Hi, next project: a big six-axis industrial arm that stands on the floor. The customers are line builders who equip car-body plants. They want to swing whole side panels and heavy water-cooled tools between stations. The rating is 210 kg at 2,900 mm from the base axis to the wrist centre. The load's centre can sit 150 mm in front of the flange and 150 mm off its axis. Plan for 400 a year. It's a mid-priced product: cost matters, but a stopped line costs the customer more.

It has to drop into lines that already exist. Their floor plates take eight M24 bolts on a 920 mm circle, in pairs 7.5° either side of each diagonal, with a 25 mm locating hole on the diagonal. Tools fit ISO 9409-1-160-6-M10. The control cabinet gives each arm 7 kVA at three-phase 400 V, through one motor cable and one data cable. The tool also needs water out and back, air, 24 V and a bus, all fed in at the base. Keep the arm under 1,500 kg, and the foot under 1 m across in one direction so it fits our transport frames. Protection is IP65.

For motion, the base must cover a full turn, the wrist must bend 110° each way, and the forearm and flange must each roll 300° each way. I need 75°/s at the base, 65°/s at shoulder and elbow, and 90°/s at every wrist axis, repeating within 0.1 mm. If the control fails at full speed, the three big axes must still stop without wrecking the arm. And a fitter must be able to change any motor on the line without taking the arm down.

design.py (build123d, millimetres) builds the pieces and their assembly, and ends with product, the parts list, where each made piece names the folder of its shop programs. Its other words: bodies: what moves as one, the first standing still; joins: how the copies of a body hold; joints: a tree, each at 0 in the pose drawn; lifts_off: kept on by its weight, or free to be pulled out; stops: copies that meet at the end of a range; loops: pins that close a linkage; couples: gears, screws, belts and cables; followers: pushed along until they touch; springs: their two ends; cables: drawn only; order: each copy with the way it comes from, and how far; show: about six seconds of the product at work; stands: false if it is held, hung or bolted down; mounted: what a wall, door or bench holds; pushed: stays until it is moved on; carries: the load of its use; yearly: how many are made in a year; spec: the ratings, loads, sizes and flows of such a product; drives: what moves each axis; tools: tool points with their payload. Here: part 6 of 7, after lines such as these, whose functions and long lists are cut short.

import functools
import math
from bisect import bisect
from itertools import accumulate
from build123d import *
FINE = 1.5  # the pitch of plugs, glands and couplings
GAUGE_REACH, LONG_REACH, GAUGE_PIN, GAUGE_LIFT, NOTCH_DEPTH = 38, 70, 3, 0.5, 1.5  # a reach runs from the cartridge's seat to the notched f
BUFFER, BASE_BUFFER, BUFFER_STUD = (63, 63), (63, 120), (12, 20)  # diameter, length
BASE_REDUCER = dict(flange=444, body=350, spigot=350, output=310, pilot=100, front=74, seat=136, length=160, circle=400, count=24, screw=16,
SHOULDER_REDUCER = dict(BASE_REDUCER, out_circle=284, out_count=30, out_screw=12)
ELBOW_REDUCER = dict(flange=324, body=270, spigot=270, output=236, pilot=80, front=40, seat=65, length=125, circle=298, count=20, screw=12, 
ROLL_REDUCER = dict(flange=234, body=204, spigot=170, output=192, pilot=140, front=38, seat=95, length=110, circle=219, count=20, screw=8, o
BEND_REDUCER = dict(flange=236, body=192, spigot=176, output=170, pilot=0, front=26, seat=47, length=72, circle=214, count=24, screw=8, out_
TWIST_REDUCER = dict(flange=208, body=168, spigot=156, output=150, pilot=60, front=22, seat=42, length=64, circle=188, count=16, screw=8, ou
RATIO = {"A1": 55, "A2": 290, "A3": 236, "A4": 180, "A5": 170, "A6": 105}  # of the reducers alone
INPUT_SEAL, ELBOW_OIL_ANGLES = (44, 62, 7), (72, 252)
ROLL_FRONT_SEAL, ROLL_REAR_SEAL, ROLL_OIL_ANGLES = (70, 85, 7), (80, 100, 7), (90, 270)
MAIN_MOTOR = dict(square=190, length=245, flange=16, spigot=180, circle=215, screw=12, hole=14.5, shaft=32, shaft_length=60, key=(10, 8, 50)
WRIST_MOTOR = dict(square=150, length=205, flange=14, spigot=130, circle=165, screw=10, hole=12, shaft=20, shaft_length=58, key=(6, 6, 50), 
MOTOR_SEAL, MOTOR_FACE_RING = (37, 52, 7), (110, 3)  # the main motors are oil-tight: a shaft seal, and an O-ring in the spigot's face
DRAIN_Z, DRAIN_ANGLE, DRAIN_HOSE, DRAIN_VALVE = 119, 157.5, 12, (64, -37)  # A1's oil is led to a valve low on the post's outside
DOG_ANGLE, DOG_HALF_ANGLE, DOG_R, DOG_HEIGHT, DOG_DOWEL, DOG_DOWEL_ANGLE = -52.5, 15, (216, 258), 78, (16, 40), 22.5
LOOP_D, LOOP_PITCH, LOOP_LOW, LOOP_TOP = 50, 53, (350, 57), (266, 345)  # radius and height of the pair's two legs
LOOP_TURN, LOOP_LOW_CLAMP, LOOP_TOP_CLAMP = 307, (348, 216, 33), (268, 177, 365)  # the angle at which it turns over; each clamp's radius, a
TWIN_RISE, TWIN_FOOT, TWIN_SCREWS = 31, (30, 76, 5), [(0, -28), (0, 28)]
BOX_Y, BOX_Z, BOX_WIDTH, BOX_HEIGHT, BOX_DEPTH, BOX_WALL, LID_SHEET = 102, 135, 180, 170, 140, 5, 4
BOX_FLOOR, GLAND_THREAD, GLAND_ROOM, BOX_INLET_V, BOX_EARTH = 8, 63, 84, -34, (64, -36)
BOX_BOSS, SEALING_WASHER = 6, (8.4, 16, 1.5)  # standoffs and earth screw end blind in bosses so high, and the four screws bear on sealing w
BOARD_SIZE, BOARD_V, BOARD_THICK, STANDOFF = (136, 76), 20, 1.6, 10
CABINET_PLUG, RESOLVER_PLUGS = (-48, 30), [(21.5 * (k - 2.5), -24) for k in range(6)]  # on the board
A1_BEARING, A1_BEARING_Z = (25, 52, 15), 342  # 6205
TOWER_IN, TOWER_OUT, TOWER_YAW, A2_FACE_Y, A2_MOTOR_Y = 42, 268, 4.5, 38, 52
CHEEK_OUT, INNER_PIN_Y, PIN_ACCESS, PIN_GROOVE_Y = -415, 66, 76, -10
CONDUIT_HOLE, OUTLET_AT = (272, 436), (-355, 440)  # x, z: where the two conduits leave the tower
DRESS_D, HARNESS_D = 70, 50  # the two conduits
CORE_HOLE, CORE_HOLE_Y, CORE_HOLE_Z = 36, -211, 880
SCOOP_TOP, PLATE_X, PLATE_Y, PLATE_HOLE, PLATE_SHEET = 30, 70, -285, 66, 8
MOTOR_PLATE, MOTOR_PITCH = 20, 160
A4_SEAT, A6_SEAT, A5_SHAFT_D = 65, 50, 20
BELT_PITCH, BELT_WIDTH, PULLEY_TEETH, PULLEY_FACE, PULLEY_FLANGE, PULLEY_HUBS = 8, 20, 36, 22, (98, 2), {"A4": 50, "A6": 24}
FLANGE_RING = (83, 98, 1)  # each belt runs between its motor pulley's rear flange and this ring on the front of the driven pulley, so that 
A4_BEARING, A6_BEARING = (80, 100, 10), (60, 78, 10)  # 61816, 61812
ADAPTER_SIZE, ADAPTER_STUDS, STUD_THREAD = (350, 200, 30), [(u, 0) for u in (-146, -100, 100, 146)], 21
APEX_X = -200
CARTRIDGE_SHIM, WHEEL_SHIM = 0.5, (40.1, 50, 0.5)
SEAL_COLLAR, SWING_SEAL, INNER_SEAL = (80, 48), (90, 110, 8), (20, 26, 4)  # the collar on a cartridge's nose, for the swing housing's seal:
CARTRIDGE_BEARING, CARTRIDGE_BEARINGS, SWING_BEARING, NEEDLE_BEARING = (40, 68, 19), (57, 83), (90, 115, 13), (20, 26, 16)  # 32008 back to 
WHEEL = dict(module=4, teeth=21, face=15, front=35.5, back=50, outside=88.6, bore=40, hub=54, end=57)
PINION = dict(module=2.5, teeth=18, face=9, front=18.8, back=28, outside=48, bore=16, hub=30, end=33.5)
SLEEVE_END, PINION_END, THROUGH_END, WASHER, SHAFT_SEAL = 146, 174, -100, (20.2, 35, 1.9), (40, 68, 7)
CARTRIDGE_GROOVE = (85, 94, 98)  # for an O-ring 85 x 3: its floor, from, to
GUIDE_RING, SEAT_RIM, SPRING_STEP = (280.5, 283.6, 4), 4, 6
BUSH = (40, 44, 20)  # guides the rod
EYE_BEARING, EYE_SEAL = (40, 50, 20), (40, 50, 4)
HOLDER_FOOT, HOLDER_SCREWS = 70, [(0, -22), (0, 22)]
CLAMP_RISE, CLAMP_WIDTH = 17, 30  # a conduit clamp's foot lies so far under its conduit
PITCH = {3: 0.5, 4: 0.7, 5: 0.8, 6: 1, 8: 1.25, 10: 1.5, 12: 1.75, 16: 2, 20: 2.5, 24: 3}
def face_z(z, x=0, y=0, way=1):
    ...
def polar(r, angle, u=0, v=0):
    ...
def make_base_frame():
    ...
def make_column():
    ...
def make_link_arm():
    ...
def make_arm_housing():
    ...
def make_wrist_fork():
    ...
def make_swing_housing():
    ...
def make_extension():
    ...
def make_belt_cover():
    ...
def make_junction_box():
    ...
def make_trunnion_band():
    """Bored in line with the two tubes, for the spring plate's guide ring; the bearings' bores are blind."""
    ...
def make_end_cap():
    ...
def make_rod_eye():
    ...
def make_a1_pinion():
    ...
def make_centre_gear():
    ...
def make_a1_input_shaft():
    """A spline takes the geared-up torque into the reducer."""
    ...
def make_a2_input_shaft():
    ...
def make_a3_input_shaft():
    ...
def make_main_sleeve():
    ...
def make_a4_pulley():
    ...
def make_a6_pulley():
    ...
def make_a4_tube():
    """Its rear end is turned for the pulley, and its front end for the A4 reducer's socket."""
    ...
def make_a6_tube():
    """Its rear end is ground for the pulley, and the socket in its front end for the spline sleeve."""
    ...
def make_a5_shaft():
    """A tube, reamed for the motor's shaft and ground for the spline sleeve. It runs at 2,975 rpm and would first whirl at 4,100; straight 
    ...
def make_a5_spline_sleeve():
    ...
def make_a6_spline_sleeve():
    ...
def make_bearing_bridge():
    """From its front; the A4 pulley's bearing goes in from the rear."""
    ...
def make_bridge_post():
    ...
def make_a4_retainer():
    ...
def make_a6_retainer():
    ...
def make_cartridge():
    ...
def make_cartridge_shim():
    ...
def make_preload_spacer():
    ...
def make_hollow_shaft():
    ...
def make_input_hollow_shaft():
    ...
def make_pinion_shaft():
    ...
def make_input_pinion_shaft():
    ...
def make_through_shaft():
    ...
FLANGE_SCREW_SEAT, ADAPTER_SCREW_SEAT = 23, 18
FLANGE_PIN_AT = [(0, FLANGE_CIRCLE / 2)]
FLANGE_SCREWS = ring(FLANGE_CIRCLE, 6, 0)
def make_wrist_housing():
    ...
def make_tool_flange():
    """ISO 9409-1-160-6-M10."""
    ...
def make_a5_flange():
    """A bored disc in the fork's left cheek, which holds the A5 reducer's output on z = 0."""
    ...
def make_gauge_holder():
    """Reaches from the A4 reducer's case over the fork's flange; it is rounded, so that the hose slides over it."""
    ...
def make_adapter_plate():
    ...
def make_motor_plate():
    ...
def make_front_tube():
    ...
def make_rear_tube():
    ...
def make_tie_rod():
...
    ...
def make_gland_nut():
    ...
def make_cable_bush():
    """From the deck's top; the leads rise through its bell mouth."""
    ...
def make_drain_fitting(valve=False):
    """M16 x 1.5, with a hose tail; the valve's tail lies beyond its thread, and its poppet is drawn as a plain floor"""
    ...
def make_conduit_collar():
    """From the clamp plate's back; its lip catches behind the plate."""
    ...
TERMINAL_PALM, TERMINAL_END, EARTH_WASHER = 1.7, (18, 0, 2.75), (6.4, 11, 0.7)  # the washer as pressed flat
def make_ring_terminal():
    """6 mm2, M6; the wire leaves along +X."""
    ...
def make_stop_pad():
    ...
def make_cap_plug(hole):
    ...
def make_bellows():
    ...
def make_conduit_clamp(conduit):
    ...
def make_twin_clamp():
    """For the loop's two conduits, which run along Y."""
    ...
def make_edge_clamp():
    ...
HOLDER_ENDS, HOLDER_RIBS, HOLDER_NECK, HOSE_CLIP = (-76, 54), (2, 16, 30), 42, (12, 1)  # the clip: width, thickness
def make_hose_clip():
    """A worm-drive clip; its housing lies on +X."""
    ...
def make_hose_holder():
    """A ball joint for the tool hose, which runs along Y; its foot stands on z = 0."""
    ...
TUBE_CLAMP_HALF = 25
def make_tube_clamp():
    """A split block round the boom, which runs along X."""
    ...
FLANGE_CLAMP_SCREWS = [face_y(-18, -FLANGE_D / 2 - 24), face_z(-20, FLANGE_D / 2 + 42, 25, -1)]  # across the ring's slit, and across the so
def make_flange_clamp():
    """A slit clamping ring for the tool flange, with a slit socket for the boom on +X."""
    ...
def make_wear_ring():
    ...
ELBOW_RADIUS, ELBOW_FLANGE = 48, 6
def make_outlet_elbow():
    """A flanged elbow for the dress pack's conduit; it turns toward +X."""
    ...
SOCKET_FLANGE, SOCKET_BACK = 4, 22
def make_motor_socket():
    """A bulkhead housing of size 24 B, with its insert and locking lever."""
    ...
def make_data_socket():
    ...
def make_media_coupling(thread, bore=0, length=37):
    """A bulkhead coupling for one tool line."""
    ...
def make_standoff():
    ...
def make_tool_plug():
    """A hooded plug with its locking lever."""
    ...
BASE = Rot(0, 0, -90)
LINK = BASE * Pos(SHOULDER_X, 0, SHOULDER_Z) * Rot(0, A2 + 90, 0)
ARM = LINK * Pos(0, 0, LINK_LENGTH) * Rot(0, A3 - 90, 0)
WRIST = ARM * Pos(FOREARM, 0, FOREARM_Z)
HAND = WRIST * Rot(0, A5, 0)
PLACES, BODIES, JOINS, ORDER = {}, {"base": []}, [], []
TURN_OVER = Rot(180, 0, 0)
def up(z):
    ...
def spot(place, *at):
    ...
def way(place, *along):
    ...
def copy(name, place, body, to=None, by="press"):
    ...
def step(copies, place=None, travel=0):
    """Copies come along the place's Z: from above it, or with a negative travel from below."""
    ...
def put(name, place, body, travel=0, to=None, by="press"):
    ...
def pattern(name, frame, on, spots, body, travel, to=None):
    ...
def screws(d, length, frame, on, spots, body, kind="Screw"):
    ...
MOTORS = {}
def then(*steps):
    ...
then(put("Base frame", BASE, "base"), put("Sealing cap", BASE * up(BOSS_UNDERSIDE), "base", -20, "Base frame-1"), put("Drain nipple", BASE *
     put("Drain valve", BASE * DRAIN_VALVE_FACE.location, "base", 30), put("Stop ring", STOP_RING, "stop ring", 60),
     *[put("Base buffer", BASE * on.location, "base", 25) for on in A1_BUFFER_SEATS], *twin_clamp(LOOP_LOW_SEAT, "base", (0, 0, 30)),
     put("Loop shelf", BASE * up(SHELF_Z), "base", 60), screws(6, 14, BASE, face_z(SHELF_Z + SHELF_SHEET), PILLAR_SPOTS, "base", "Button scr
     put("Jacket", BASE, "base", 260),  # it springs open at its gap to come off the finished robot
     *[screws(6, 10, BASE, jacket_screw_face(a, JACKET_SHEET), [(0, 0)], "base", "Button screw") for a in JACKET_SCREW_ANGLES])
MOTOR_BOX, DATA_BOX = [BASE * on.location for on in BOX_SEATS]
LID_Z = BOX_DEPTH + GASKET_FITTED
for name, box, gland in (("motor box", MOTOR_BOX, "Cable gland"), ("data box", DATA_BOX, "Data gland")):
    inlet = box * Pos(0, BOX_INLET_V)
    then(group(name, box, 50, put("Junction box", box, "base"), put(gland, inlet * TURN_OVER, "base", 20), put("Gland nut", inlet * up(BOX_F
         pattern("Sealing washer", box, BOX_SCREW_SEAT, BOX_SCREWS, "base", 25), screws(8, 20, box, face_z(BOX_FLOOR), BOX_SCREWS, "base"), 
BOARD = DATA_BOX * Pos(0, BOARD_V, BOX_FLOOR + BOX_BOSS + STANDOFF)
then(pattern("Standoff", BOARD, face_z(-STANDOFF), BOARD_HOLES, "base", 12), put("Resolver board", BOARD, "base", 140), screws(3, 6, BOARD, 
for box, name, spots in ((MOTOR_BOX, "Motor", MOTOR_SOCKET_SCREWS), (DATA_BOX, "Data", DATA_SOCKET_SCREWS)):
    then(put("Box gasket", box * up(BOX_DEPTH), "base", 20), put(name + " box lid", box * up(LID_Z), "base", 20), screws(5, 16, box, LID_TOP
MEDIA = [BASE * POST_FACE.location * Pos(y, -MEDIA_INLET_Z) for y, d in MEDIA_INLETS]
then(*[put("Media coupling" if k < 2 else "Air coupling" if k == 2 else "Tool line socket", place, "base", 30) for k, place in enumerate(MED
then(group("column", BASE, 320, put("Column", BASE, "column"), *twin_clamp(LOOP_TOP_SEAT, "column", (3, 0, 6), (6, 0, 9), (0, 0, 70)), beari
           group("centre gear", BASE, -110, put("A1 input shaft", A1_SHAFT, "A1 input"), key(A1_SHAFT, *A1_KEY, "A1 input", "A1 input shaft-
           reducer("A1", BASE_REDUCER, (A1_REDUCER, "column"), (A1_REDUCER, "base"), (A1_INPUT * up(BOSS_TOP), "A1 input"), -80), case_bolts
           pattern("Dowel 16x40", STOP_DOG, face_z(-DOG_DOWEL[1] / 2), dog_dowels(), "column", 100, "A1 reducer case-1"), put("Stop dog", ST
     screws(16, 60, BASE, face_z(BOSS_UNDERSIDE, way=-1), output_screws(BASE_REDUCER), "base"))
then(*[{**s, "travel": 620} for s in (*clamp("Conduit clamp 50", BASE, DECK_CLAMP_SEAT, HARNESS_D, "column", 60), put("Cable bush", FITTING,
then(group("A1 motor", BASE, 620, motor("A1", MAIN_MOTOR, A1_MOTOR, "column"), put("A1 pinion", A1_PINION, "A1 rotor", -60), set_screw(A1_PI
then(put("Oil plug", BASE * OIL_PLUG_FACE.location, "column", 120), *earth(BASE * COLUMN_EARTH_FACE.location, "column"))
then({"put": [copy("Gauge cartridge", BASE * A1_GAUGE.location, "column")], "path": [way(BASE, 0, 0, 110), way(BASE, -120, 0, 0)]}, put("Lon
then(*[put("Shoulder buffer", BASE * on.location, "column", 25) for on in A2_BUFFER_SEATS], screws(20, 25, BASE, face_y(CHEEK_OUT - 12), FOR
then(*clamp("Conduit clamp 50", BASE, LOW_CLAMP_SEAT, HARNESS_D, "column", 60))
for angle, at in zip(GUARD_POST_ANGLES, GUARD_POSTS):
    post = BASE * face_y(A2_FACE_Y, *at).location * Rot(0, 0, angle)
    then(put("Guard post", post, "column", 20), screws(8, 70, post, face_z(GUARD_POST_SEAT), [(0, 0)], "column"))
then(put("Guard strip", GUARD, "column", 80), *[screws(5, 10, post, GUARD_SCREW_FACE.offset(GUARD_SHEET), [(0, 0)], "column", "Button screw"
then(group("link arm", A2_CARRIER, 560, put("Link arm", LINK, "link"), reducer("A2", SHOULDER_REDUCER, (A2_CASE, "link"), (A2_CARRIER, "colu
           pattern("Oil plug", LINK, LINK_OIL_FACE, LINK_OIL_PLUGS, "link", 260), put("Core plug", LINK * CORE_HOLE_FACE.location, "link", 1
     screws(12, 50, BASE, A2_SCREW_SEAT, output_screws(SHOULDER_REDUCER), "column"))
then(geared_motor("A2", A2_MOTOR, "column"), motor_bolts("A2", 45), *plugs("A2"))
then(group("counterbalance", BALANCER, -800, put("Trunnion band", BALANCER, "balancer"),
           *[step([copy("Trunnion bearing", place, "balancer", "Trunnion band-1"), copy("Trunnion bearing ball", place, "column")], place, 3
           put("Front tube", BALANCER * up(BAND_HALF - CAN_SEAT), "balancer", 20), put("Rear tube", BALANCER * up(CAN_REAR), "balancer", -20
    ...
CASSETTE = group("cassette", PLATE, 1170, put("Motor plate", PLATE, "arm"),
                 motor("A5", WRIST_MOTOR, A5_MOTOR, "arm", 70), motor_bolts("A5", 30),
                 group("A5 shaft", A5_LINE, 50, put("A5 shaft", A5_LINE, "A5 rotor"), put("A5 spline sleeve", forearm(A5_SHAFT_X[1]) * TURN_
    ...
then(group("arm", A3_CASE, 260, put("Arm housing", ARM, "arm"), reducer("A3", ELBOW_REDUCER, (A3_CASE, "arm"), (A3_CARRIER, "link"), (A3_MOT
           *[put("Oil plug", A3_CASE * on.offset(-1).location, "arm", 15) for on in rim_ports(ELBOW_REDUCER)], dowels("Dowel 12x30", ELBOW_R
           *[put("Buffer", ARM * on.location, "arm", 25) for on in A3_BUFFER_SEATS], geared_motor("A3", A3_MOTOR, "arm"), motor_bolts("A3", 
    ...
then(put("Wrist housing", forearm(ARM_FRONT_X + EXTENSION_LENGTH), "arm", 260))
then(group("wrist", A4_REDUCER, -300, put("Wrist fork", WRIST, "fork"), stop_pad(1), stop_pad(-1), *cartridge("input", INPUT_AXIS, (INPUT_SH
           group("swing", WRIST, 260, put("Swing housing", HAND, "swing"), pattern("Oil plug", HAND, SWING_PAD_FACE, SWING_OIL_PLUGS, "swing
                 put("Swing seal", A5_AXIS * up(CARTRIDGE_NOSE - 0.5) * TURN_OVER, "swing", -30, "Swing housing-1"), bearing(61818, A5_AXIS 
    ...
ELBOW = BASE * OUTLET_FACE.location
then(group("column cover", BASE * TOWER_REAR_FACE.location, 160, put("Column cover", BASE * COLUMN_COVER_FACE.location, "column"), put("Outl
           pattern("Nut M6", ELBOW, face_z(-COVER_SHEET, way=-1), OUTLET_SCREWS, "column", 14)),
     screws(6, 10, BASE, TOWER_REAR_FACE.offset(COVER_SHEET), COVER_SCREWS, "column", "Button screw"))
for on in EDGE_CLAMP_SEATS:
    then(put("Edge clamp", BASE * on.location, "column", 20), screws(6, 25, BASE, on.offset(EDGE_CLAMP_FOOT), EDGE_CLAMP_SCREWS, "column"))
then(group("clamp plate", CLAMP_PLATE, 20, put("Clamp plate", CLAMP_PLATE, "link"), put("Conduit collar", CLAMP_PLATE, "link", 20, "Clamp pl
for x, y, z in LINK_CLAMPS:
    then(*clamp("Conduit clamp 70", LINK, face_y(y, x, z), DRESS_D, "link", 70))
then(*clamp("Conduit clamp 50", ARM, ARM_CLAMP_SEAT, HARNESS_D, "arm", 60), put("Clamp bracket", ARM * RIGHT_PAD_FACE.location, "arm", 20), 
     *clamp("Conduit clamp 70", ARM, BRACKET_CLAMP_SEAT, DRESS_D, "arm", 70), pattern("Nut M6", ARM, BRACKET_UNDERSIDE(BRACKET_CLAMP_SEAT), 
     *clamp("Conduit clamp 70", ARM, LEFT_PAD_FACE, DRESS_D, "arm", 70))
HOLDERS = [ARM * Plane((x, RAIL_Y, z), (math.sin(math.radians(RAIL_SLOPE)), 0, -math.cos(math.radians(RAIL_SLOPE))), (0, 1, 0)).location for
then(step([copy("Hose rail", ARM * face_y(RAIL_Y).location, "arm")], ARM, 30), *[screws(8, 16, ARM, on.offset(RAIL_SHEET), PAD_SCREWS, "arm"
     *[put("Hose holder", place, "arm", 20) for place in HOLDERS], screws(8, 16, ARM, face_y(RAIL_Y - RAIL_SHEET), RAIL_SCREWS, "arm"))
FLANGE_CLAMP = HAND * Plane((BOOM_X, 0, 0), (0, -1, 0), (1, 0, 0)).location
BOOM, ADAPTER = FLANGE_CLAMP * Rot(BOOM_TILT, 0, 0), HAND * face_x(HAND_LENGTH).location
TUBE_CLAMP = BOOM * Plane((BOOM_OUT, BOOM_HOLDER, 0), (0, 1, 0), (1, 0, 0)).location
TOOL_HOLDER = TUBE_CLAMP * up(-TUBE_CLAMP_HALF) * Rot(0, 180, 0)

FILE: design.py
then(put("Flange clamp", FLANGE_CLAMP, "flange", 60, "Tool flange-1", "clamp"), step([copy("Hose boom", BOOM, "flange", "Flange clamp-1", "clamp")], TUBE_CLAMP, 70),
     *[screws(8, 35, FLANGE_CLAMP, on, [(0, 0)], "flange") for on in FLANGE_CLAMP_SCREWS],
     step([copy("Tube clamp", TUBE_CLAMP, "flange", "Hose boom-1", "clamp")], TUBE_CLAMP * Rot(0, 90, 0), 100), put("Hose holder", TOOL_HOLDER, "flange", 20),
     put("Hose clip", TOOL_HOLDER * Plane((0, HOLDER_ENDS[1] - 2 - HOSE_CLIP[0], HOLDER_FOOT), (0, 0, 1), (0, 1, 0)).location, "flange", 20, "Hose holder-3", "clamp"), screws(8, 60, TUBE_CLAMP, face_z(TUBE_CLAMP_HALF - 4), HOLDER_SCREWS, "flange"),
     pattern("Dowel 10x24", ADAPTER, face_z(-12), FLANGE_PIN_AT, "flange", 20, "Tool flange-1"), put("Adapter plate", ADAPTER, "flange", 30), screws(10, 35, ADAPTER, face_z(ADAPTER_SCREW_SEAT), FLANGE_SCREWS, "flange"),
     pattern("Stud M10x60", ADAPTER, face_z(ADAPTER_SIZE[2] + 42), ADAPTER_STUDS, "flange", 25), pattern("Nut M10", ADAPTER, face_z(ADAPTER_SIZE[2]), ADAPTER_STUDS, "flange", 50))


# ================================================================ cables and hoses
CABLES = []
FRAMES = {"base": BASE, "column": BASE, "link": LINK, "arm": ARM, "fork": WRIST, "flange": HAND}
POWER, SIGNAL, CONDUIT = "#d9731a rubber", "#3f7a4a rubber", "black plastic"
EARTH = "#9fb52a rubber"


def via(body, *points):
    """Stations x, y, z in the body's frame; a direction may follow."""
    return [(body, spot(FRAMES[body], *p[:3]), way(FRAMES[body], *p[3:]) if p[3:] else None) for p in points]


def port(body, place, at=(0, 0, 0), along=(0, 0, 1)):
    return [(body, spot(place, *at), way(place, *along))]


def cable(d, finish, *runs):
    """Where no direction is given, the cable flows on from one station to the next."""
    stations = [s for run in runs for s in run]
    points, through = [Vector(s[1]) for s in stations], []
    for k, (body, at, along) in enumerate(stations):
        legs = [b - a for a, b in zip(points[max(k - 1, 0):], points[max(k - 1, 0) + 1:k + 2])]
        along = Vector(along) if along else sum((leg / leg.length ** 2 for leg in legs), Vector())
        through.append([body, at, [round(v, 4) for v in along.normalized()]])
    CABLES.append({"d": d, "finish": finish, "through": through})
    return through


def into_plug(axis, number):
    m = MOTORS[axis]
    on, plug = motor_sockets(m["size"])[number]
    return port(m["body"], m["place"] * on.location, (0, 0, plug["length"]), (0, 0, -1))


def through_clamp(body, place, conduit, sense):
    return port(body, place, (0, 0, conduit / 2 + CLAMP_RISE), (0, sense, 0))


# Every lead runs unbroken from its junction box to its motor's plug, and every tool line from its coupling to the tool. Inside the conduits they are not drawn
TOOL_LINES = [(20, "#8e2f3f rubber"), (20, "#2c6b4f rubber"), (18, "black rubber"), (8, "#b9b9b4 rubber"), (8, "#e8861e rubber")]  # water out and back, air, 24 V, bus
AXES = ("A1", "A2", "A3", "A4", "A5", "A6")
LEADS = {(axis, number): (SIGNAL_D, SIGNAL) if number else (POWER_LEADS[axis > "A3"], POWER) for number in (0, 1) for axis in AXES}  # to a motor's first and second plug
ARM_LEADS = [lead for lead in LEADS if lead[0] > "A2"]
# Side by side in the loop's lower leg: the inner (-1) or the outer conduit (1), and the place in it, outward and up
LOOP_SPOTS = {("A1", 0): (-1, 6, -13.5), ("A2", 0): (-1, -12, 8.5), ("A3", 0): (-1, 2, 14.5), ("A4", 0): (-1, -15.5, -4.5), ("A5", 0): (-1, -8, -14), ("A6", 0): (-1, -2, -1.5), "earth": (-1, 15.5, -10), 2: (-1, 13, 2),
              0: (1, -9, -6), 1: (1, 7, 8.5), 3: (1, -7.5, 8), 4: (1, -5.5, 16), ("A1", 1): (1, -15.5, 6.5), ("A2", 1): (1, 0, -17), ("A3", 1): (1, 8, -15), ("A4", 1): (1, 17, -1.5), ("A5", 1): (1, 14.5, -9.5), ("A6", 1): (1, 6.5, -6.5)}
# Each line's stations: in the base on its way past the stop's block, in the column's bush, and beyond it
LINE_WAYS = {
    ("A1", 0): ((-286, 102, 219, 0.6, -0.7, 0.4), (-225, 114, 373, 0.3, 0.8, 0.45), (-248, 258, 477, 0.3, 0.5, 0.8), (-212, 252, 539, 0.45, -0.65, 0.6)),
    ("A2", 0): ((-280, -24, 184, 0.35, -0.85, -0.35), (-229, 146, 376, -0.35, 0.4, 0.85)),
    ("A3", 0): ((-276, -34, 263, -0.4, -0.9, 0), (-216, 154, 369, 0.35, 0.25, 0.9)),
    ("A4", 0): ((-284, 20, 219, 0.6, -0.65, -0.45), (-206, 134, 385, -0.4, 0.4, 0.85)),
    ("A5", 0): ((-310, -28, 201, 0.4, -0.9, 0.1), (-200, 126, 397, 0.35, 0.25, 0.9)),
    ("A6", 0): ((-307, -23, 245, 0.4, -0.9, 0.1), (-236, 117, 366, -0.2, 0.55, 0.8)),
    ("A1", 1): ((-328, -148, 125, 0.3, -0.7, -0.6), (-237, 140, 365, -0.35, 0.45, 0.8), (-243, 260, 518, 0.3, 0.2, 0.9)),
    ("A2", 1): ((-338, -88, 71, -0.35, -0.25, -0.9), (-254, 149, 373, 0.25, 0.8, 0.55)),
    ("A3", 1): ((-315, -121, 168, 0.8, -0.3, -0.5), (-263, 150, 398, 0, 0.15, 1)),
    ("A4", 1): ((-345, -139, 74, 0.2, -0.9, -0.4), (-226, 162, 375, 0.6, 0.25, 0.75)),
    ("A5", 1): ((-346, -178, 59, 0.4, -0.85, -0.35), (-265, 156, 388, -0.15, 0.05, 1)),
    ("A6", 1): ((-330, -83, 67, -0.3, -0.75, -0.6), (-241, 168, 391, 0.15, 0.35, 0.95)),
    "earth": ((-371, -37, 277, -0.05, -0.9, -0.4), (-226, 108, 385, 0.65, 0.35, 0.65)),
    0: ((-270, 45, 185, 0.2, -0.4, -0.9), (-263, 92, 353, 0.3, 0.8, 0.5), (-334, 223, 464, -0.4, 0.9, 0.15)),
    1: ((-314, 101, 217, 0.75, -0.5, -0.45), (-255, 117, 354, 0.45, 0.55, 0.7), (-306, 217, 452, -0.75, 0.65, 0.05)),
    2: ((-307, 22, 223, 0.2, -0.8, -0.55), (-246, 106, 371, 0.05, 0.5, 0.85), (-335, 180, 458, -0.75, 0.65, -0.1)),
    3: ((-342, -135, 156, 0.2, -0.45, -0.85), (-232, 133, 377, 0.1, 0.25, 0.95), (-306, 149, 522, -0.65, 0.75, 0.1)),
    4: ((-343, -149, 165, 0.2, -0.3, -0.95), (-208, 148, 361, 0.05, -0.2, 1), (-353, 81, 494, -0.25, 0.9, 0.4)),
}
HARNESS_SPOTS = dict(zip([*ARM_LEADS, "earth"], [(-5, -11), (-14, 1), (9, 12), (-1, 3), (-4, 14), (7, -15), (16, -4), (6, -6), (12, 2)]))  # in the 50 conduit
(LOOP_LOW_AT, LOOP_TOP_AT), (DECK_CLAMP_AT, LOW_CLAMP_AT, ARM_CLAMP_AT) = PLACES["Twin clamp"], PLACES["Conduit clamp 50"]


def in_clamp(body, place, conduit, at, along, sense):
    return port(body, place, (at[0], along, conduit / 2 + CLAMP_RISE + at[1]), (0, sense, 0))


def loop_end(body, side, u=0, v=0, face=1):
    """Where a conduit of the loop begins on the base, or ends under the column; face -1: at the clamp's other face."""
    place, along = (LOOP_LOW_AT, -face) if body == "base" else (LOOP_TOP_AT, face)
    return port(body, place, (side * LOOP_PITCH / 2 + u, along * CLAMP_WIDTH / 2, TWIN_RISE + v), (0, 1, 0))


def into_loop(line):
    return via("base", LINE_WAYS[line][0]) + loop_end("base", *LOOP_SPOTS[line])


def out_of_loop(line):
    return loop_end("column", *LOOP_SPOTS[line]) + via("column", *LINE_WAYS[line][1:])


def rolling_loop():
    """Through A1's 185 degrees each way the turn rolls 80, and the upper leg gives or takes 105 of its 127."""
    level = lambda r, z, a, sense: (*polar(r, a), z, *polar(sense, a + 90), 0)
    ahead, across = Vector(polar(1, LOOP_TURN + 90)), Vector(*polar(LOOP_TOP[0] - LOOP_LOW[0], LOOP_TURN), LOOP_TOP[1] - LOOP_LOW[1]) / 2
    for side in (-1, 1):
        low, top = [(r + side * LOOP_PITCH / 2, z) for r, z in (LOOP_LOW, LOOP_TOP)]
        centre = Vector(*polar(low[0], LOOP_TURN), low[1]) + across
        turn = [(*(centre - across * c + ahead * across.length * s), *(across * s + ahead * across.length * c)) for c, s in [polar(1, a) for a in range(30, 180, 30)]]
        cable(LOOP_D, CONDUIT, loop_end("base", side), loop_end("base", side, face=-1), via("base", *[level(*low, LOOP_TURN - a, 1) for a in (60, 30, 0)], *turn),
              via("column", *[level(*top, LOOP_TURN - a, -1) for a in (0, 30, 60, 90)]), loop_end("column", side, face=-1), loop_end("column", side))


def drain_hose():
    cable(DRAIN_HOSE, "black rubber", port("base", PLACES["Drain nipple"][0], (0, 0, DRAIN_TAIL)), via("base", (-276, 98, 82)), port("base", PLACES["Drain valve"][0], (0, 0, -48)), port("base", PLACES["Drain valve"][0], (0, 0, -DRAIN_TAIL)))


def base_leads():
    """From the two sockets and the couplings to the loop."""
    inward, socket = (0, 0, -1), LID_Z + LID_SHEET - SOCKET_BACK
    through = lambda box, u, v: [s for z in (BOX_FLOOR + GLAND_NUT + 1, -GLAND_LENGTH) for s in port("base", box, (u, BOX_INLET_V - v, z), inward)]
    for line, (d, (u, v)) in zip([("A1", 0), ("A4", 0), ("A2", 0), ("A5", 0), ("A3", 0), ("A6", 0), "earth"], MOTOR_GLAND):
        cable(d, EARTH if line == "earth" else POWER, port("base", MOTOR_BOX, (2.4 * u, -v / 2, socket), inward), through(MOTOR_BOX, u, v), into_loop(line))
    cable(SIGNAL_D, SIGNAL, port("base", DATA_BOX, (0, 0, socket), inward), port("base", BOARD, (*CABINET_PLUG, BOARD_THICK + 7), inward))
    for axis, (x, y), (d, (u, v)) in zip(AXES, RESOLVER_PLUGS, sorted(DATA_GLAND, key=lambda hole: hole[1])):
        cable(d, SIGNAL, port("base", BOARD, (x, y, BOARD_THICK + 6)), port("base", DATA_BOX, ((x + u) / 2, -22, 62 + v), (u - x, -40, 0)), through(DATA_BOX, u, v), into_loop((axis, 1)))
    for line, (size, place) in enumerate(zip(TOOL_LINES, MEDIA)):
        cable(*size, port("base", place, (0, 0, -20), inward), into_loop(line))


def earth_leads():
    """The boxes' ring terminals are wired to their sockets, the column's and the link arm's to the harness's earth; the arm and the wrist have theirs through the motors."""
    motor_box, data_box, column, link = [port(body, place, TERMINAL_END, (1, 0, 0)) for body, place in zip(("base", "base", "column", "link"), PLACES["Ring terminal"])]
    for terminal, box, u in ((motor_box, MOTOR_BOX, 48), (data_box, DATA_BOX, 6)):
        cable(EARTH_D, EARTH, terminal, port("base", box, (36, -44, 44), (0, 0, 1)), port("base", box, (u, 0, LID_Z + LID_SHEET - SOCKET_BACK)))
    cable(EARTH_D, EARTH, out_of_loop("earth"), via("column", (-244, 80, 590, 0, 0, 1), (-95, 72, 690, 1, 0, 0), (28, 70, 560, 0, 0, -1), (60, 72, 440), (84, 76, 410, 0, 0, -1)), [(*column[0][:2], way(BASE, -1, 0, 0))])
    cable(EARTH_D, EARTH, column, in_clamp("column", DECK_CLAMP_AT, HARNESS_D, HARNESS_SPOTS["earth"], -CLAMP_WIDTH / 2, 1))
    cable(EARTH_D, EARTH, link, via("link", (0, -250, 1130), (0, -262, 1080)))


def over_a1_motor(lane):
    y = 90 + 16 * lane
    return via("column", (-262, y, 590, 0, 0, 1), (-100, y, 700, 1, 0, 0))


def column_leads():
    """From the loop to the motors of A1 and A2, to the 50 conduit, and to the dress pack's outlet."""
    for number in (0, 1):
        cable(*LEADS["A1", number], out_of_loop(("A1", number)), into_plug("A1", number))
        cable(*LEADS["A2", number], out_of_loop(("A2", number)), over_a1_motor(8 + number), via("column", (70, 216 + 12 * number, 630), (190, 218 + 24 * number, 622 + 26 * number)), into_plug("A2", number))
    for lane, lead in enumerate(ARM_LEADS):
        cable(*LEADS[lead], out_of_loop(lead), over_a1_motor(lane), via("column", (32, 106 + 14 * lane, 560, 0, 0, -1)), in_clamp("column", DECK_CLAMP_AT, HARNESS_D, HARNESS_SPOTS[lead], -CLAMP_WIDTH / 2, 1))
    for line, (size, (u, v)) in enumerate(zip(TOOL_LINES, LINE_SPOTS)):
        cable(*size, out_of_loop(line), port("column", ELBOW, (u, v, ELBOW_FLANGE)))


def arm_harness():
    """The 50 conduit through the link arm, and the leads from its end to the motors of A3 to A6."""
    cable(HARNESS_D, CONDUIT, in_clamp("column", DECK_CLAMP_AT, HARNESS_D, (0, 0), -CLAMP_WIDTH / 2, 1), via("column", (CONDUIT_HOLE[0], TOWER_IN, CONDUIT_HOLE[1], 0.25, -1, 0)), through_clamp("column", LOW_CLAMP_AT, HARNESS_D, -1),
          via("column", (290, -362, 530)), via("link", (PLATE_X, PLATE_Y, SCOOP_TOP - 70, 0, 0.25, 1), (PLATE_X, PLATE_Y, SCOOP_TOP + 20, 0, 0, 1), (30, -320, 480), (4, -290, 920), (0, -280, 1070), (10, -318, 1160), (90, -362, 1195)),
          via("arm", (262, -310, 100)), in_clamp("arm", ARM_CLAMP_AT, HARNESS_D, (0, 0), CLAMP_WIDTH / 2, 1))
    for lane, (axis, number) in enumerate(sorted(ARM_LEADS)):
        socket = (ARM.inverse() * Pos(into_plug(axis, number)[0][1])).position
        x, y, z = 136 - 14 * lane, 128 + 13 * number, 198 + 4 * lane
        if axis == "A3":
            run = [(x + 10, 120, z - 14), (x + 20, 220 + 30 * number, 60), (x, socket.Y, socket.Z + 50)]
        else:
            run = [(x - 30, 76, z + 2), (-50 - 6 * lane, y, 214 - 8 * lane), *([(-104 - 7 * lane, y, socket.Z + 90)] if axis != "A4" else []), (-200, y - 4, socket.Z + 8)]
        cable(*LEADS[axis, number], in_clamp("arm", ARM_CLAMP_AT, HARNESS_D, HARNESS_SPOTS[axis, number], CLAMP_WIDTH / 2, 1), via("arm", (236 - 6 * lane, -86, 132 + 6 * lane), (x + 20, -40, z + 6), *run), into_plug(axis, number))


LINE_SPOTS = [(-14, -14), (14, -12), (0, 16), (-20, 10), (22, 12)]  # side by side in the conduit
# They come out of the last holder, and hang tied in a bow until a tool is fitted.
LINE_BOWS = [[(330, -262, -373), (277, -353, -373), (202, -395, -373), (83, -387, -373), (2, -330, -383), (-14, -243, -403)], [(346, -262, -392), (292, -366, -390), (202, -417, -388), (75, -411, -383), (-5, -344, -363), (-22, -290, -333)],
             [(364, -250, -378), (312, -358, -374), (204, -414, -366), (70, -392, -345), (22, -300, -318)], [(376, -236, -366), (318, -366, -358), (210, -432, -373), (110, -435, -372), (13, -422, -373), (-27, -439, -373)],
             [(384, -222, -356), (322, -340, -356), (206, -400, -354), (73, -388, -333), (-15, -377, -338)]]
TIE_STRAP, TIE_LOOP, TIES = 3, 60, [(298, -358, -375, -0.7, -0.7, 0), (246, -396, -374, -0.9, -0.45, 0), (160, -414, -372, -1, 0, 0)]


LOOSE_ENDS = []


def on_cable(name, station, travel):
    body, at, along = station
    return put(name, Plane(at, z_dir=along).location, body, travel)


def end_plug(name, station, length=0):
    """length: of a plug that is drawn from its mouth."""
    LOOSE_ENDS.append({"name": name.lower(), "type": "hinge", "on": station[0], "moves": name.lower(), "at": station[1], "axis": station[2], "slack": True})
    station[0] = name.lower()
    place = Plane(station[1], z_dir=station[2]).location
    return put(name, place * up(length) * TURN_OVER if length else place, name.lower(), -40 if length else 40)


def cable_tie(station):
    body, at, along = station
    on = Plane(at, z_dir=along).location
    cable(TIE_STRAP, "white plastic", *[port(body, on, (*polar(TIE_LOOP / 2, a), a / 120), (*polar(1, a + 90), 0)) for a in range(0, 361, 90)])

def dress_pack():
    """A 70 conduit round the column, over its disc and through both edge clamps, and up the link arm, bare lines over the forearm, and the tool hose with its wear rings."""
    low, high, right, left = PLACES["Conduit clamp 70"]
    centre = DRESS_D / 2 + CLAMP_RISE
    cable(DRESS_D, CONDUIT, port("column", ELBOW, (ELBOW_RADIUS, 0, ELBOW_FLANGE + ELBOW_RADIUS), (1, 0, 0)),
          via("column", (-160, 425, 416)), through_clamp("column", PLACES["Edge clamp"][1], DRESS_D, -1), via("column", (245, 412, 392), (425, 245, 392)), through_clamp("column", PLACES["Edge clamp"][0], DRESS_D, -1), via("column", (425, -310, 446), (370, -452, 620)),
          through_clamp("link", low, DRESS_D, 1), via("link", (6, -489, 524), (0, -470, 781)), through_clamp("link", high, DRESS_D, 1), via("link", (50, -550, 1190), (176, -538, 1170)), through_clamp("arm", right, DRESS_D, 1))
    for line, (u, v) in zip(TOOL_LINES, LINE_SPOTS):
        cable(*line, port("arm", right, (u, 0, centre + v), (0, 1, 0)), via("arm", (366 + u, 20, 124 + v), (380 + u, 150 + v, 60 + v), (362 + u, 178 + v, -66 + u / 2)), port("arm", left, (-u, 0, centre + v), (0, -1, 0)))
    hose = cable(DRESS_D, CONDUIT, through_clamp("arm", left, DRESS_D, -1), via("arm", (0, 230, -225), (-300, 370, -290), (-500, 440, -150), (-470, 390, 80), (-270, 250, 236)),
                 *[port("arm", place, (0, 0, HOLDER_FOOT), (0, -1, 0)) for place in HOLDERS], via("arm", (618, 30, 168), (793, -135, 56), (965, -200, -17)),
                 via("fork", (-144, -244, -25), (148, -250, -45)), via("flange", (10, -222, -280)), *[port("flange", TOOL_HOLDER, (0, end, HOLDER_FOOT), (0, 1, 0)) for end in HOLDER_ENDS])
    tails = [cable(*line, port("flange", TOOL_HOLDER, (u, HOLDER_ENDS[1] - 20, HOLDER_FOOT + v), (0, 1, 0)), via("flange", *bow)) for line, (u, v), bow in zip(TOOL_LINES, LINE_SPOTS, LINE_BOWS)]
    for station in via("flange", *TIES):
        cable_tie(station)
    then(*[on_cable("Wear ring", hose[k], -40) for k in (4, 8, 10, 11, 13)], on_cable("Marker ring", hose[12], 40), end_plug("Tool plug", tails[3][-1]), end_plug("Line plug", tails[4][-1], PLUG["length"]))


rolling_loop()
drain_hose()
base_leads()
earth_leads()
column_leads()
arm_harness()
dress_pack()


def copies(name, piece):
    return [place * piece for place in PLACES[name]]


if __name__ == "__main__":
    assembly = Compound(children=[
        *copies("Base frame", make_base_frame()),  # Base frame
        *copies("Sealing cap", make_sealing_cap()),  # Sealing cap
        *copies("Drain nipple", make_drain_fitting()),  # Drain nipple
        *copies("Drain valve", make_drain_fitting(valve=True)),  # Drain valve
        *copies("Oil plug", make_oil_plug()),  # Oil plug
        *copies("Stop ring", make_stop_ring()),  # Stop ring
        *copies("Base buffer", make_buffer(BASE_BUFFER)),  # Base buffer
        *copies("Twin clamp", make_twin_clamp()),  # Twin clamp
        *copies("Loop shelf", make_loop_shelf()),  # Loop shelf
        *copies("Jacket", make_jacket()),  # Jacket
        *copies("Junction box", make_junction_box()),  # Junction box
        *copies("Cable gland", make_gland(MOTOR_GLAND)),  # Cable gland
        *copies("Data gland", make_gland(DATA_GLAND)),  # Data gland
        *copies("Gland nut", make_gland_nut()),  # Gland nut
        *copies("Sealing washer", make_ring(*SEALING_WASHER)),  # Sealing washer
        *copies("Ring terminal", make_ring_terminal()),  # Ring terminal
        *copies("Earth lock washer", make_shim(*EARTH_WASHER)),  # Earth lock washer
        *copies("Standoff", make_standoff()),  # Standoff
        *copies("Resolver board", make_resolver_board()),  # Resolver board
        *copies("Box gasket", make_box_gasket()),  # Box gasket
        *copies("Motor box lid", make_motor_box_lid()),  # Motor box lid
        *copies("Motor socket", make_motor_socket()),  # Motor socket
        *copies("Data box lid", make_data_box_lid()),  # Data box lid
        *copies("Data socket", make_data_socket()),  # Data socket
        *copies("Media coupling", make_media_coupling(24, 13)),  # Media coupling
        *copies("Air coupling", make_media_coupling(24, 13, 62)),  # Air coupling
        *copies("Tool line socket", make_media_coupling(25)),  # Tool line socket
        *copies("Column", make_column()),  # Column
        *copies("Bearing 6205 outer ring", make_outer_ring(*A1_BEARING)),  # Bearing 6205 outer ring
        *copies("Bearing 6205 inner ring", make_inner_ring(*A1_BEARING)),  # Bearing 6205 inner ring
        *copies("A1 input shaft", make_a1_input_shaft()),  # A1 input shaft
        *copies("Centre gear", make_centre_gear()),  # Centre gear
        *copies("A1 reducer case", make_reducer_case(BASE_REDUCER)),  # A1 reducer case
        *copies("A1 reducer carrier", make_reducer_carrier(BASE_REDUCER)),  # A1 reducer carrier
        *copies("A1 reducer input", make_reducer_input(BASE_REDUCER)),  # A1 reducer input
        *copies("A1 reducer seal", make_reducer_seal(BASE_REDUCER)),  # A1 reducer seal
        *copies("A1 reducer O-ring", make_reducer_o_ring(BASE_REDUCER)),  # A1 reducer O-ring
        *copies("A1 reducer main bearing", make_reducer_bearing(BASE_REDUCER)),  # A1 reducer main bearing
        *copies("A1 reducer disc", make_reducer_disc(BASE_REDUCER)),  # A1 reducer disc
        *copies("A1 reducer crank", make_reducer_crank(BASE_REDUCER)),  # A1 reducer crank
        *copies("A1 reducer face ring", make_reducer_face_ring(BASE_REDUCER)),  # A1 reducer face ring
        *copies("Stop dog", make_stop_dog()),  # Stop dog
        *copies("Shoulder buffer", make_buffer(BUFFER)),  # Shoulder buffer
        *copies("Buffer", make_buffer(BUFFER)),  # Buffer
        *copies("Main motor housing", make_motor_housing(MAIN_MOTOR)),  # Main motor housing
        *copies("Main motor stator", make_motor_stator(MAIN_MOTOR)),  # Main motor stator
        *copies("Main motor rotor", make_motor_rotor(MAIN_MOTOR)),  # Main motor rotor
        *copies("Main motor brake", make_motor_brake(MAIN_MOTOR)),  # Main motor brake
        *copies("Main motor resolver", make_motor_resolver(MAIN_MOTOR)),  # Main motor resolver
        *copies("Main motor bearing", make_motor_bearing(MAIN_MOTOR)),  # Main motor bearing
        *copies("Main motor shaft seal", make_shaft_seal(MOTOR_SEAL)),  # Main motor shaft seal
        *copies("Main motor face ring", make_o_ring(*MOTOR_FACE_RING)),  # Main motor face ring
        *copies("A1 pinion", make_a1_pinion()),  # A1 pinion
        *copies("Motor plug", make_plug(PLUG)),  # Motor plug
        *copies("Main power plug", make_plug(POWER_PLUG)),  # Main power plug
        *copies("Cable bush", make_cable_bush()),  # Cable bush
        *copies("Gauge cartridge", make_gauge(GAUGE_REACH)),  # Gauge cartridge
        *copies("Long gauge cartridge", make_gauge(LONG_REACH)),  # Long gauge cartridge
        *copies("Gauge holder", make_gauge_holder()),  # Gauge holder
        *copies("Conduit clamp 50", make_conduit_clamp(HARNESS_D)),  # Conduit clamp 50
        *copies("Guard post", make_guard_post()),  # Guard post
        *copies("Guard strip", make_guard_strip()),  # Guard strip
        *copies("Link arm", make_link_arm()),  # Link arm
        *copies("A2 reducer case", make_reducer_case(SHOULDER_REDUCER)),  # A2 reducer case
        *copies("A2 reducer carrier", make_reducer_carrier(SHOULDER_REDUCER)),  # A2 reducer carrier
        *copies("A2 reducer input", make_reducer_input(SHOULDER_REDUCER)),  # A2 reducer input
        *copies("A2 reducer seal", make_reducer_seal(SHOULDER_REDUCER)),  # A2 reducer seal
        *copies("A2 reducer O-ring", make_reducer_o_ring(SHOULDER_REDUCER)),  # A2 reducer O-ring
        *copies("A2 reducer main bearing", make_reducer_bearing(SHOULDER_REDUCER)),  # A2 reducer main bearing
        *copies("A2 reducer disc", make_reducer_disc(SHOULDER_REDUCER)),  # A2 reducer disc
        *copies("A2 reducer crank", make_reducer_crank(SHOULDER_REDUCER)),  # A2 reducer crank
        *copies("A2 reducer face ring", make_reducer_face_ring(SHOULDER_REDUCER)),  # A2 reducer face ring
        *copies("Core plug", make_cap_plug(CORE_HOLE)),  # Core plug
        *copies("Main sleeve", make_main_sleeve()),  # Main sleeve
        *copies("A2 input shaft", make_a2_input_shaft()),  # A2 input shaft
        *copies("Trunnion band", make_trunnion_band()),  # Trunnion band
        *copies("Trunnion bearing", make_ball_seat()),  # Trunnion bearing
        *copies("Trunnion bearing ball", make_ball()),  # Trunnion bearing ball
        *copies("Bush", make_ring(*BUSH)),  # Bush
        *copies("Front tube", make_front_tube()),  # Front tube
        *copies("Rear tube", make_rear_tube()),  # Rear tube
        *copies("End cap", make_end_cap()),  # End cap
        *copies("Spring seat", make_spring_seat()),  # Spring seat
        *copies("Outer spring", make_outer_spring()),  # Outer spring
        *copies("Middle spring", make_middle_spring()),  # Middle spring
        *copies("Inner spring", make_inner_spring()),  # Inner spring
        *copies("Spring rod", make_spring_rod()),  # Spring rod
        *copies("Spring plate", make_spring_plate()),  # Spring plate
        *copies("Guide ring", make_ring(*GUIDE_RING)),  # Guide ring
        *copies("Breather cap", make_cap_plug(BUSH[1])),  # Breather cap
        *copies("Tie rod", make_tie_rod()),  # Tie rod
        *copies("Bellows", make_bellows()),  # Bellows
        *copies("Rod eye", make_rod_eye()),  # Rod eye
        *copies("Eye bearing", make_ring(*EYE_BEARING)),  # Eye bearing
        *copies("Eye seal", make_shaft_seal(EYE_SEAL)),  # Eye seal
        *copies("Outer pin", make_outer_pin()),  # Outer pin
        *copies("Inner pin", make_inner_pin()),  # Inner pin
        *copies("Eye pin", make_eye_pin()),  # Eye pin
        *copies("Grease nipple", make_grease_nipple()),  # Grease nipple
        *copies("Access plug", make_cap_plug(PIN_ACCESS)),  # Access plug
        *copies("Arm housing", make_arm_housing()),  # Arm housing
        *copies("A3 reducer case", make_reducer_case(ELBOW_REDUCER)),  # A3 reducer case
        *copies("A3 reducer carrier", make_reducer_carrier(ELBOW_REDUCER)),  # A3 reducer carrier
        *copies("A3 reducer input", make_reducer_input(ELBOW_REDUCER)),  # A3 reducer input
        *copies("A3 reducer seal", make_reducer_seal(ELBOW_REDUCER)),  # A3 reducer seal
        *copies("A3 reducer O-ring", make_reducer_o_ring(ELBOW_REDUCER)),  # A3 reducer O-ring
        *copies("A3 reducer main bearing", make_reducer_bearing(ELBOW_REDUCER)),  # A3 reducer main bearing
        *copies("A3 reducer disc", make_reducer_disc(ELBOW_REDUCER)),  # A3 reducer disc
        *copies("A3 reducer crank", make_reducer_crank(ELBOW_REDUCER)),  # A3 reducer crank
        *copies("A3 reducer face ring", make_reducer_face_ring(ELBOW_REDUCER)),  # A3 reducer face ring
        *copies("A3 reducer input seal", make_shaft_seal(INPUT_SEAL)),  # A3 reducer input seal
        *copies("A3 input shaft", make_a3_input_shaft()),  # A3 input shaft
        *copies("Extension", make_extension()),  # Extension
        *copies("Bearing 61816 outer ring", make_outer_ring(*A4_BEARING)),  # Bearing 61816 outer ring
        *copies("Bearing 61816 inner ring", make_inner_ring(*A4_BEARING)),  # Bearing 61816 inner ring
        *copies("A4 tube", make_a4_tube()),  # A4 tube
        *copies("A4 pulley", make_a4_pulley()),  # A4 pulley
        *copies("Pulley flange", make_shim(*FLANGE_RING)),  # Pulley flange
        *copies("Motor plate", make_motor_plate()),  # Motor plate
        *copies("Bearing bridge", make_bearing_bridge()),  # Bearing bridge
        *copies("Bridge post", make_bridge_post()),  # Bridge post
        *copies("A4 retainer", make_a4_retainer()),  # A4 retainer
        *copies("A6 retainer", make_a6_retainer()),  # A6 retainer
        *copies("Bearing 61812 outer ring", make_outer_ring(*A6_BEARING)),  # Bearing 61812 outer ring
        *copies("Bearing 61812 inner ring", make_inner_ring(*A6_BEARING)),  # Bearing 61812 inner ring
        *copies("A6 tube", make_a6_tube()),  # A6 tube
        *copies("A6 spline sleeve", make_a6_spline_sleeve()),  # A6 spline sleeve
        *copies("A6 pulley", make_a6_pulley()),  # A6 pulley
        *copies("Wrist motor housing", make_motor_housing(WRIST_MOTOR)),  # Wrist motor housing
        *copies("Wrist motor stator", make_motor_stator(WRIST_MOTOR)),  # Wrist motor stator
        *copies("Wrist motor rotor", make_motor_rotor(WRIST_MOTOR)),  # Wrist motor rotor
        *copies("Wrist motor brake", make_motor_brake(WRIST_MOTOR)),  # Wrist motor brake
        *copies("Wrist motor resolver", make_motor_resolver(WRIST_MOTOR)),  # Wrist motor resolver
        *copies("Wrist motor bearing", make_motor_bearing(WRIST_MOTOR)),  # Wrist motor bearing
        *copies("A4 motor pulley", make_motor_pulley("A4")),  # A4 motor pulley
        *copies("A6 motor pulley", make_motor_pulley("A6")),  # A6 motor pulley
        *copies("Arm belt", make_belt(MOTOR_PITCH)),  # Arm belt
        *copies("A5 shaft", make_a5_shaft()),  # A5 shaft
        *copies("A5 spline sleeve", make_a5_spline_sleeve()),  # A5 spline sleeve
        *copies("Wrist housing", make_wrist_housing()),  # Wrist housing
        *copies("Wrist fork", make_wrist_fork()),  # Wrist fork
        *copies("Stop pad", make_stop_pad()),  # Stop pad
        *copies("Cartridge", make_cartridge()),  # Cartridge
        *copies("Cartridge shim", make_cartridge_shim()),  # Cartridge shim
        *copies("Preload spacer", make_preload_spacer()),  # Preload spacer
        *copies("O-ring", make_o_ring(CARTRIDGE_GROOVE[0], 3)),  # O-ring
        *copies("Bearing 32008 outer ring", make_cup()),  # Bearing 32008 outer ring
        *copies("Bearing 32008 inner ring", make_cone()),  # Bearing 32008 inner ring
        *copies("Hollow shaft", make_hollow_shaft()),  # Hollow shaft
        *copies("Input hollow shaft", make_input_hollow_shaft()),  # Input hollow shaft
        *copies("Inner seal", make_shaft_seal(INNER_SEAL)),  # Inner seal
        *copies("Needle bearing", make_ring(*NEEDLE_BEARING)),  # Needle bearing
        *copies("Mitre wheel", make_mitre_gear(WHEEL)),  # Mitre wheel
        *copies("Circlip 20", make_circlip(20)),  # Circlip 20
        *copies("Circlip 60", make_circlip(60)),  # Circlip 60
        *copies("Circlip 80", make_circlip(80)),  # Circlip 80
        *copies("Shaft seal", make_shaft_seal(SHAFT_SEAL)),  # Shaft seal
        *copies("Pinion shaft", make_pinion_shaft()),  # Pinion shaft
        *copies("Input pinion shaft", make_input_pinion_shaft()),  # Input pinion shaft
        *copies("Mitre pinion", make_mitre_gear(PINION)),  # Mitre pinion
        *copies("Thrust washer", make_ring(*WASHER)),  # Thrust washer
        *copies("Swing housing", make_swing_housing()),  # Swing housing
        *copies("Swing seal", make_shaft_seal(SWING_SEAL)),  # Swing seal
        *copies("Wheel shim", make_shim(*WHEEL_SHIM)),  # Wheel shim
        *copies("Bearing 61818 outer ring", make_outer_ring(*SWING_BEARING)),  # Bearing 61818 outer ring
        *copies("Bearing 61818 inner ring", make_inner_ring(*SWING_BEARING)),  # Bearing 61818 inner ring
        *copies("A5 reducer case", make_reducer_case(BEND_REDUCER)),  # A5 reducer case
        *copies("A5 reducer carrier", make_reducer_carrier(BEND_REDUCER)),  # A5 reducer carrier
        *copies("A5 reducer input", make_reducer_input(BEND_REDUCER)),  # A5 reducer input
        *copies("A5 reducer seal", make_reducer_seal(BEND_REDUCER)),  # A5 reducer seal
        *copies("A5 reducer O-ring", make_reducer_o_ring(BEND_REDUCER)),  # A5 reducer O-ring
        *copies("A5 reducer main bearing", make_reducer_bearing(BEND_REDUCER)),  # A5 reducer main bearing
        *copies("A5 reducer disc", make_reducer_disc(BEND_REDUCER)),  # A5 reducer disc
        *copies("A6 reducer case", make_reducer_case(TWIST_REDUCER)),  # A6 reducer case
        *copies("A6 reducer carrier", make_reducer_carrier(TWIST_REDUCER)),  # A6 reducer carrier
        *copies("A6 reducer input", make_reducer_input(TWIST_REDUCER)),  # A6 reducer input
        *copies("A6 reducer seal", make_reducer_seal(TWIST_REDUCER)),  # A6 reducer seal
        *copies("A6 reducer O-ring", make_reducer_o_ring(TWIST_REDUCER)),  # A6 reducer O-ring
        *copies("A6 reducer main bearing", make_reducer_bearing(TWIST_REDUCER)),  # A6 reducer main bearing
        *copies("A6 reducer disc", make_reducer_disc(TWIST_REDUCER)),  # A6 reducer disc
        *copies("A5 flange", make_a5_flange()),  # A5 flange

        *copies("A5 cover", make_a5_cover()),  # A5 cover
        *copies("Through shaft", make_through_shaft()),  # Through shaft
        *copies("Inner pulley", make_pulley(WHEEL["bore"], PULLEY_FLANGE[1])),  # Inner pulley
        *copies("Wrist belt", make_belt(-APEX_X)),  # Wrist belt
        *copies("Tension roller", make_tension_roller()),  # Tension roller
        *copies("Outer pulley", make_pulley(A5_SHAFT_D, 0)),  # Outer pulley
        *copies("Belt cover", make_belt_cover()),  # Belt cover
        *copies("A4 reducer case", make_reducer_case(ROLL_REDUCER)),  # A4 reducer case
        *copies("A4 reducer carrier", make_reducer_carrier(ROLL_REDUCER)),  # A4 reducer carrier
        *copies("A4 reducer input", make_reducer_input(ROLL_REDUCER)),  # A4 reducer input
        *copies("A4 reducer seal", make_reducer_seal(ROLL_REDUCER)),  # A4 reducer seal
        *copies("A4 reducer O-ring", make_reducer_o_ring(ROLL_REDUCER)),  # A4 reducer O-ring
        *copies("A4 reducer main bearing", make_reducer_bearing(ROLL_REDUCER)),  # A4 reducer main bearing
        *copies("A4 reducer disc", make_reducer_disc(ROLL_REDUCER)),  # A4 reducer disc
        *copies("A4 reducer input seal", make_shaft_seal(ROLL_REAR_SEAL)),  # A4 reducer input seal
        *copies("A4 reducer front seal", make_shaft_seal(ROLL_FRONT_SEAL)),  # A4 reducer front seal
        *copies("Tool flange", make_tool_flange()),  # Tool flange
        *copies("Column cover", make_column_cover()),  # Column cover
        *copies("Outlet elbow", make_outlet_elbow()),  # Outlet elbow
        *copies("Edge clamp", make_edge_clamp()),  # Edge clamp
        *copies("Clamp plate", make_clamp_plate()),  # Clamp plate
        *copies("Conduit collar", make_conduit_collar()),  # Conduit collar
        *copies("Conduit clamp 70", make_conduit_clamp(DRESS_D)),  # Conduit clamp 70
        *copies("Clamp bracket", make_clamp_bracket()),  # Clamp bracket
        *copies("Hose rail", make_hose_rail()),  # Hose rail
        *copies("Hose holder", make_hose_holder()),  # Hose holder
        *copies("Hose clip", make_hose_clip()),  # Hose clip
        *copies("Flange clamp", make_flange_clamp()),  # Flange clamp
        *copies("Hose boom", make_hose_boom()),  # Hose boom
        *copies("Tube clamp", make_tube_clamp()),  # Tube clamp
        *copies("Adapter plate", make_adapter_plate()),  # Adapter plate
        *copies("Wear ring", make_wear_ring()),  # Wear ring
        *copies("Marker ring", make_wear_ring()),  # Marker ring
        *copies("Tool plug", make_tool_plug()),  # Tool plug
        *copies("Line plug", make_plug(PLUG)),  # Line plug
        *copies("Button screw M5x10", make_button_screw(5, 10)),  # Button screw M5x10
        *copies("Button screw M6x10", make_button_screw(6, 10)),  # Button screw M6x10
        *copies("Button screw M6x14", make_button_screw(6, 14)),  # Button screw M6x14
        *copies("Dowel 6x20", make_dowel(6, 20)),  # Dowel 6x20
        *copies("Dowel 8x24", make_dowel(8, 24)),  # Dowel 8x24
        *copies("Dowel 8x36", make_dowel(8, 36)),  # Dowel 8x36
        *copies("Dowel 10x24", make_dowel(10, 24)),  # Dowel 10x24
        *copies("Dowel 12x30", make_dowel(12, 30)),  # Dowel 12x30
        *copies("Dowel 16x40", make_dowel(*DOG_DOWEL)),  # Dowel 16x40
        *copies("Flange screw M8x35", make_flange_screw(8, 35)),  # Flange screw M8x35
        *copies("Flange screw M8x40", make_flange_screw(8, 40)),  # Flange screw M8x40
        *copies("Flange screw M12x50", make_flange_screw(12, 50)),  # Flange screw M12x50
        *copies("Key 5x5x12", make_key(16, 12)),  # Key 5x5x12
        *copies("Key 6x6x20", make_key(20, 20)),  # Key 6x6x20
        *copies("Key 6x6x32", make_key(20, 32)),  # Key 6x6x32
        *copies("Key 8x7x18", make_key(28, 18)),  # Key 8x7x18
        *copies("Key 8x7x32", make_key(28, 32)),  # Key 8x7x32
        *copies("Key 10x8x28", make_key(32, 28)),  # Key 10x8x28
        *copies("Lock nut M24", make_lock_nut(24)),  # Lock nut M24
        *copies("Nut M6", make_nut(6)),  # Nut M6
        *copies("Nut M10", make_nut(10)),  # Nut M10
        *copies("Nut M16", make_nut(16)),  # Nut M16
        *copies("Screw M3x6", make_cap_screw(3, 6)),  # Screw M3x6
        *copies("Screw M4x8", make_cap_screw(4, 8)),  # Screw M4x8
        *copies("Screw M5x16", make_cap_screw(5, 16)),  # Screw M5x16
        *copies("Screw M6x8", make_cap_screw(6, 8)),  # Screw M6x8
        *copies("Screw M6x10", make_cap_screw(6, 10)),  # Screw M6x10
        *copies("Screw M6x16", make_cap_screw(6, 16)),  # Screw M6x16
        *copies("Screw M6x20", make_cap_screw(6, 20)),  # Screw M6x20
        *copies("Screw M6x25", make_cap_screw(6, 25)),  # Screw M6x25
        *copies("Screw M6x35", make_cap_screw(6, 35)),  # Screw M6x35
        *copies("Screw M6x60", make_cap_screw(6, 60)),  # Screw M6x60
        *copies("Screw M6x70", make_cap_screw(6, 70)),  # Screw M6x70
        *copies("Screw M8x16", make_cap_screw(8, 16)),  # Screw M8x16
        *copies("Screw M8x20", make_cap_screw(8, 20)),  # Screw M8x20
        *copies("Screw M8x30", make_cap_screw(8, 30)),  # Screw M8x30
        *copies("Screw M8x35", make_cap_screw(8, 35)),  # Screw M8x35
        *copies("Screw M8x40", make_cap_screw(8, 40)),  # Screw M8x40
        *copies("Screw M8x60", make_cap_screw(8, 60)),  # Screw M8x60
        *copies("Screw M8x70", make_cap_screw(8, 70)),  # Screw M8x70
        *copies("Screw M8x130", make_cap_screw(8, 130)),  # Screw M8x130
        *copies("Screw M10x30", make_cap_screw(10, 30)),  # Screw M10x30
        *copies("Screw M10x35", make_cap_screw(10, 35)),  # Screw M10x35
        *copies("Screw M10x100", make_cap_screw(10, 100)),  # Screw M10x100
        *copies("Screw M12x35", make_cap_screw(12, 35)),  # Screw M12x35
        *copies("Screw M12x50", make_cap_screw(12, 50)),  # Screw M12x50
        *copies("Screw M12x45", make_cap_screw(12, 45)),  # Screw M12x45
        *copies("Screw M12x55", make_cap_screw(12, 55)),  # Screw M12x55
        *copies("Screw M16x60", make_cap_screw(16, 60)),  # Screw M16x60
        *copies("Screw M16x90", make_cap_screw(16, 90)),  # Screw M16x90
        *copies("Screw M16x100", make_cap_screw(16, 100)),  # Screw M16x100
        *copies("Screw M16x120", make_cap_screw(16, 120)),  # Screw M16x120
        *copies("Screw M20x25", make_cap_screw(20, 25)),  # Screw M20x25
        *copies("Set screw M5x6", make_set_screw(5, 6)),  # Set screw M5x6
        *copies("Set screw M5x16", make_set_screw(5, 16)),  # Set screw M5x16
        *copies("Set screw M6x6", make_set_screw(6, 6)),  # Set screw M6x6
        *copies("Set screw M6x12", make_set_screw(6, 12)),  # Set screw M6x12
        *copies("Set screw M8x10", make_set_screw(8, 10)),  # Set screw M8x10
        *copies("Set screw M10x20", make_set_screw(10, 20)),  # Set screw M10x20
        *copies("Stud M10x60", make_stud(10, 60)),  # Stud M10x60
    ])


# ================================================================ the product
ORANGE, BLACK, STEEL = "#e8761e paint", "black paint", "bright steel"
IRON, CAST_ALLOY, ALLOY, GEAR_STEEL, TOUGH_STEEL, MILD_STEEL = "ductile iron", "aluminium A356", "aluminium 6061-T6", "case-hardening steel 16MnCr5", "alloy steel 42CrMo4", "mild steel S235"


def thread(male, d, on, at, depth, pitch=0):
    """From the plane down into it."""
    return {"male": male, "d": d, "pitch": pitch or PITCH[d], "from": list(on.from_local_coords(at)), "to": list(on.from_local_coords((*at, -depth)))}


def made(material, finish, *names, **more):
    return {name: {"folder": name.lower().replace(" ", "_"), "material": material, "finish": finish, **more} for name in names}


def bought(name, what, material, finish, grams, **more):
    return {name: {"bought": what, "material": material, "finish": finish, "grams": grams, **more}}


def reducer_parts(axis, size, what, case, carrier, disc, bearing, drive, crank=0):
    what = f"cycloidal reducer with main bearings, ratio {RATIO[axis]}, {what}, for oil"
    tapped_holes = [thread(False, size["out_screw"], face_z(0, way=-1), at, zones(size)["plate"] - 2) for at in carrier_holes(size)]
    ports = [thread(False, 16, on, (0, 0), 12, FINE) for on in rim_ports(size)] + [thread(False, 6, CASE_FLAT_FACE, at, 12) for at in CASE_FLAT_SCREWS if size is ROLL_REDUCER]
    parts = {**bought("case", what, "ductile iron", ORANGE, case, **({"threads": ports} if ports else {})), **bought("carrier", what, "ductile iron", "dark grey steel", carrier, threads=tapped_holes), **bought("disc", what, "bearing steel", STEEL, disc),
             **bought("main bearing", what, "bearing steel", STEEL, bearing), **bought("input", what, "case-hardened steel", STEEL, drive), **bought("seal", what, "rubber FKM", "black rubber", size["output"] // 3),
             **bought("O-ring", what, "rubber NBR", "black rubber", size["spigot"] // 40), **({**bought("crank", what, "case-hardened steel", STEEL, crank), **bought("face ring", what, "rubber NBR", "black rubber", 3)} if crank else {})}
    parts.update(bought("input seal", what, "rubber FKM", "black rubber", rear_seal(size)[0] // 2) if rear_seal(size) else {})
    parts.update(bought("front seal", what, "rubber FKM", "black rubber", 24) if size is ROLL_REDUCER else {})
    return {f"{axis} reducer {part}": entry for part, entry in parts.items()}
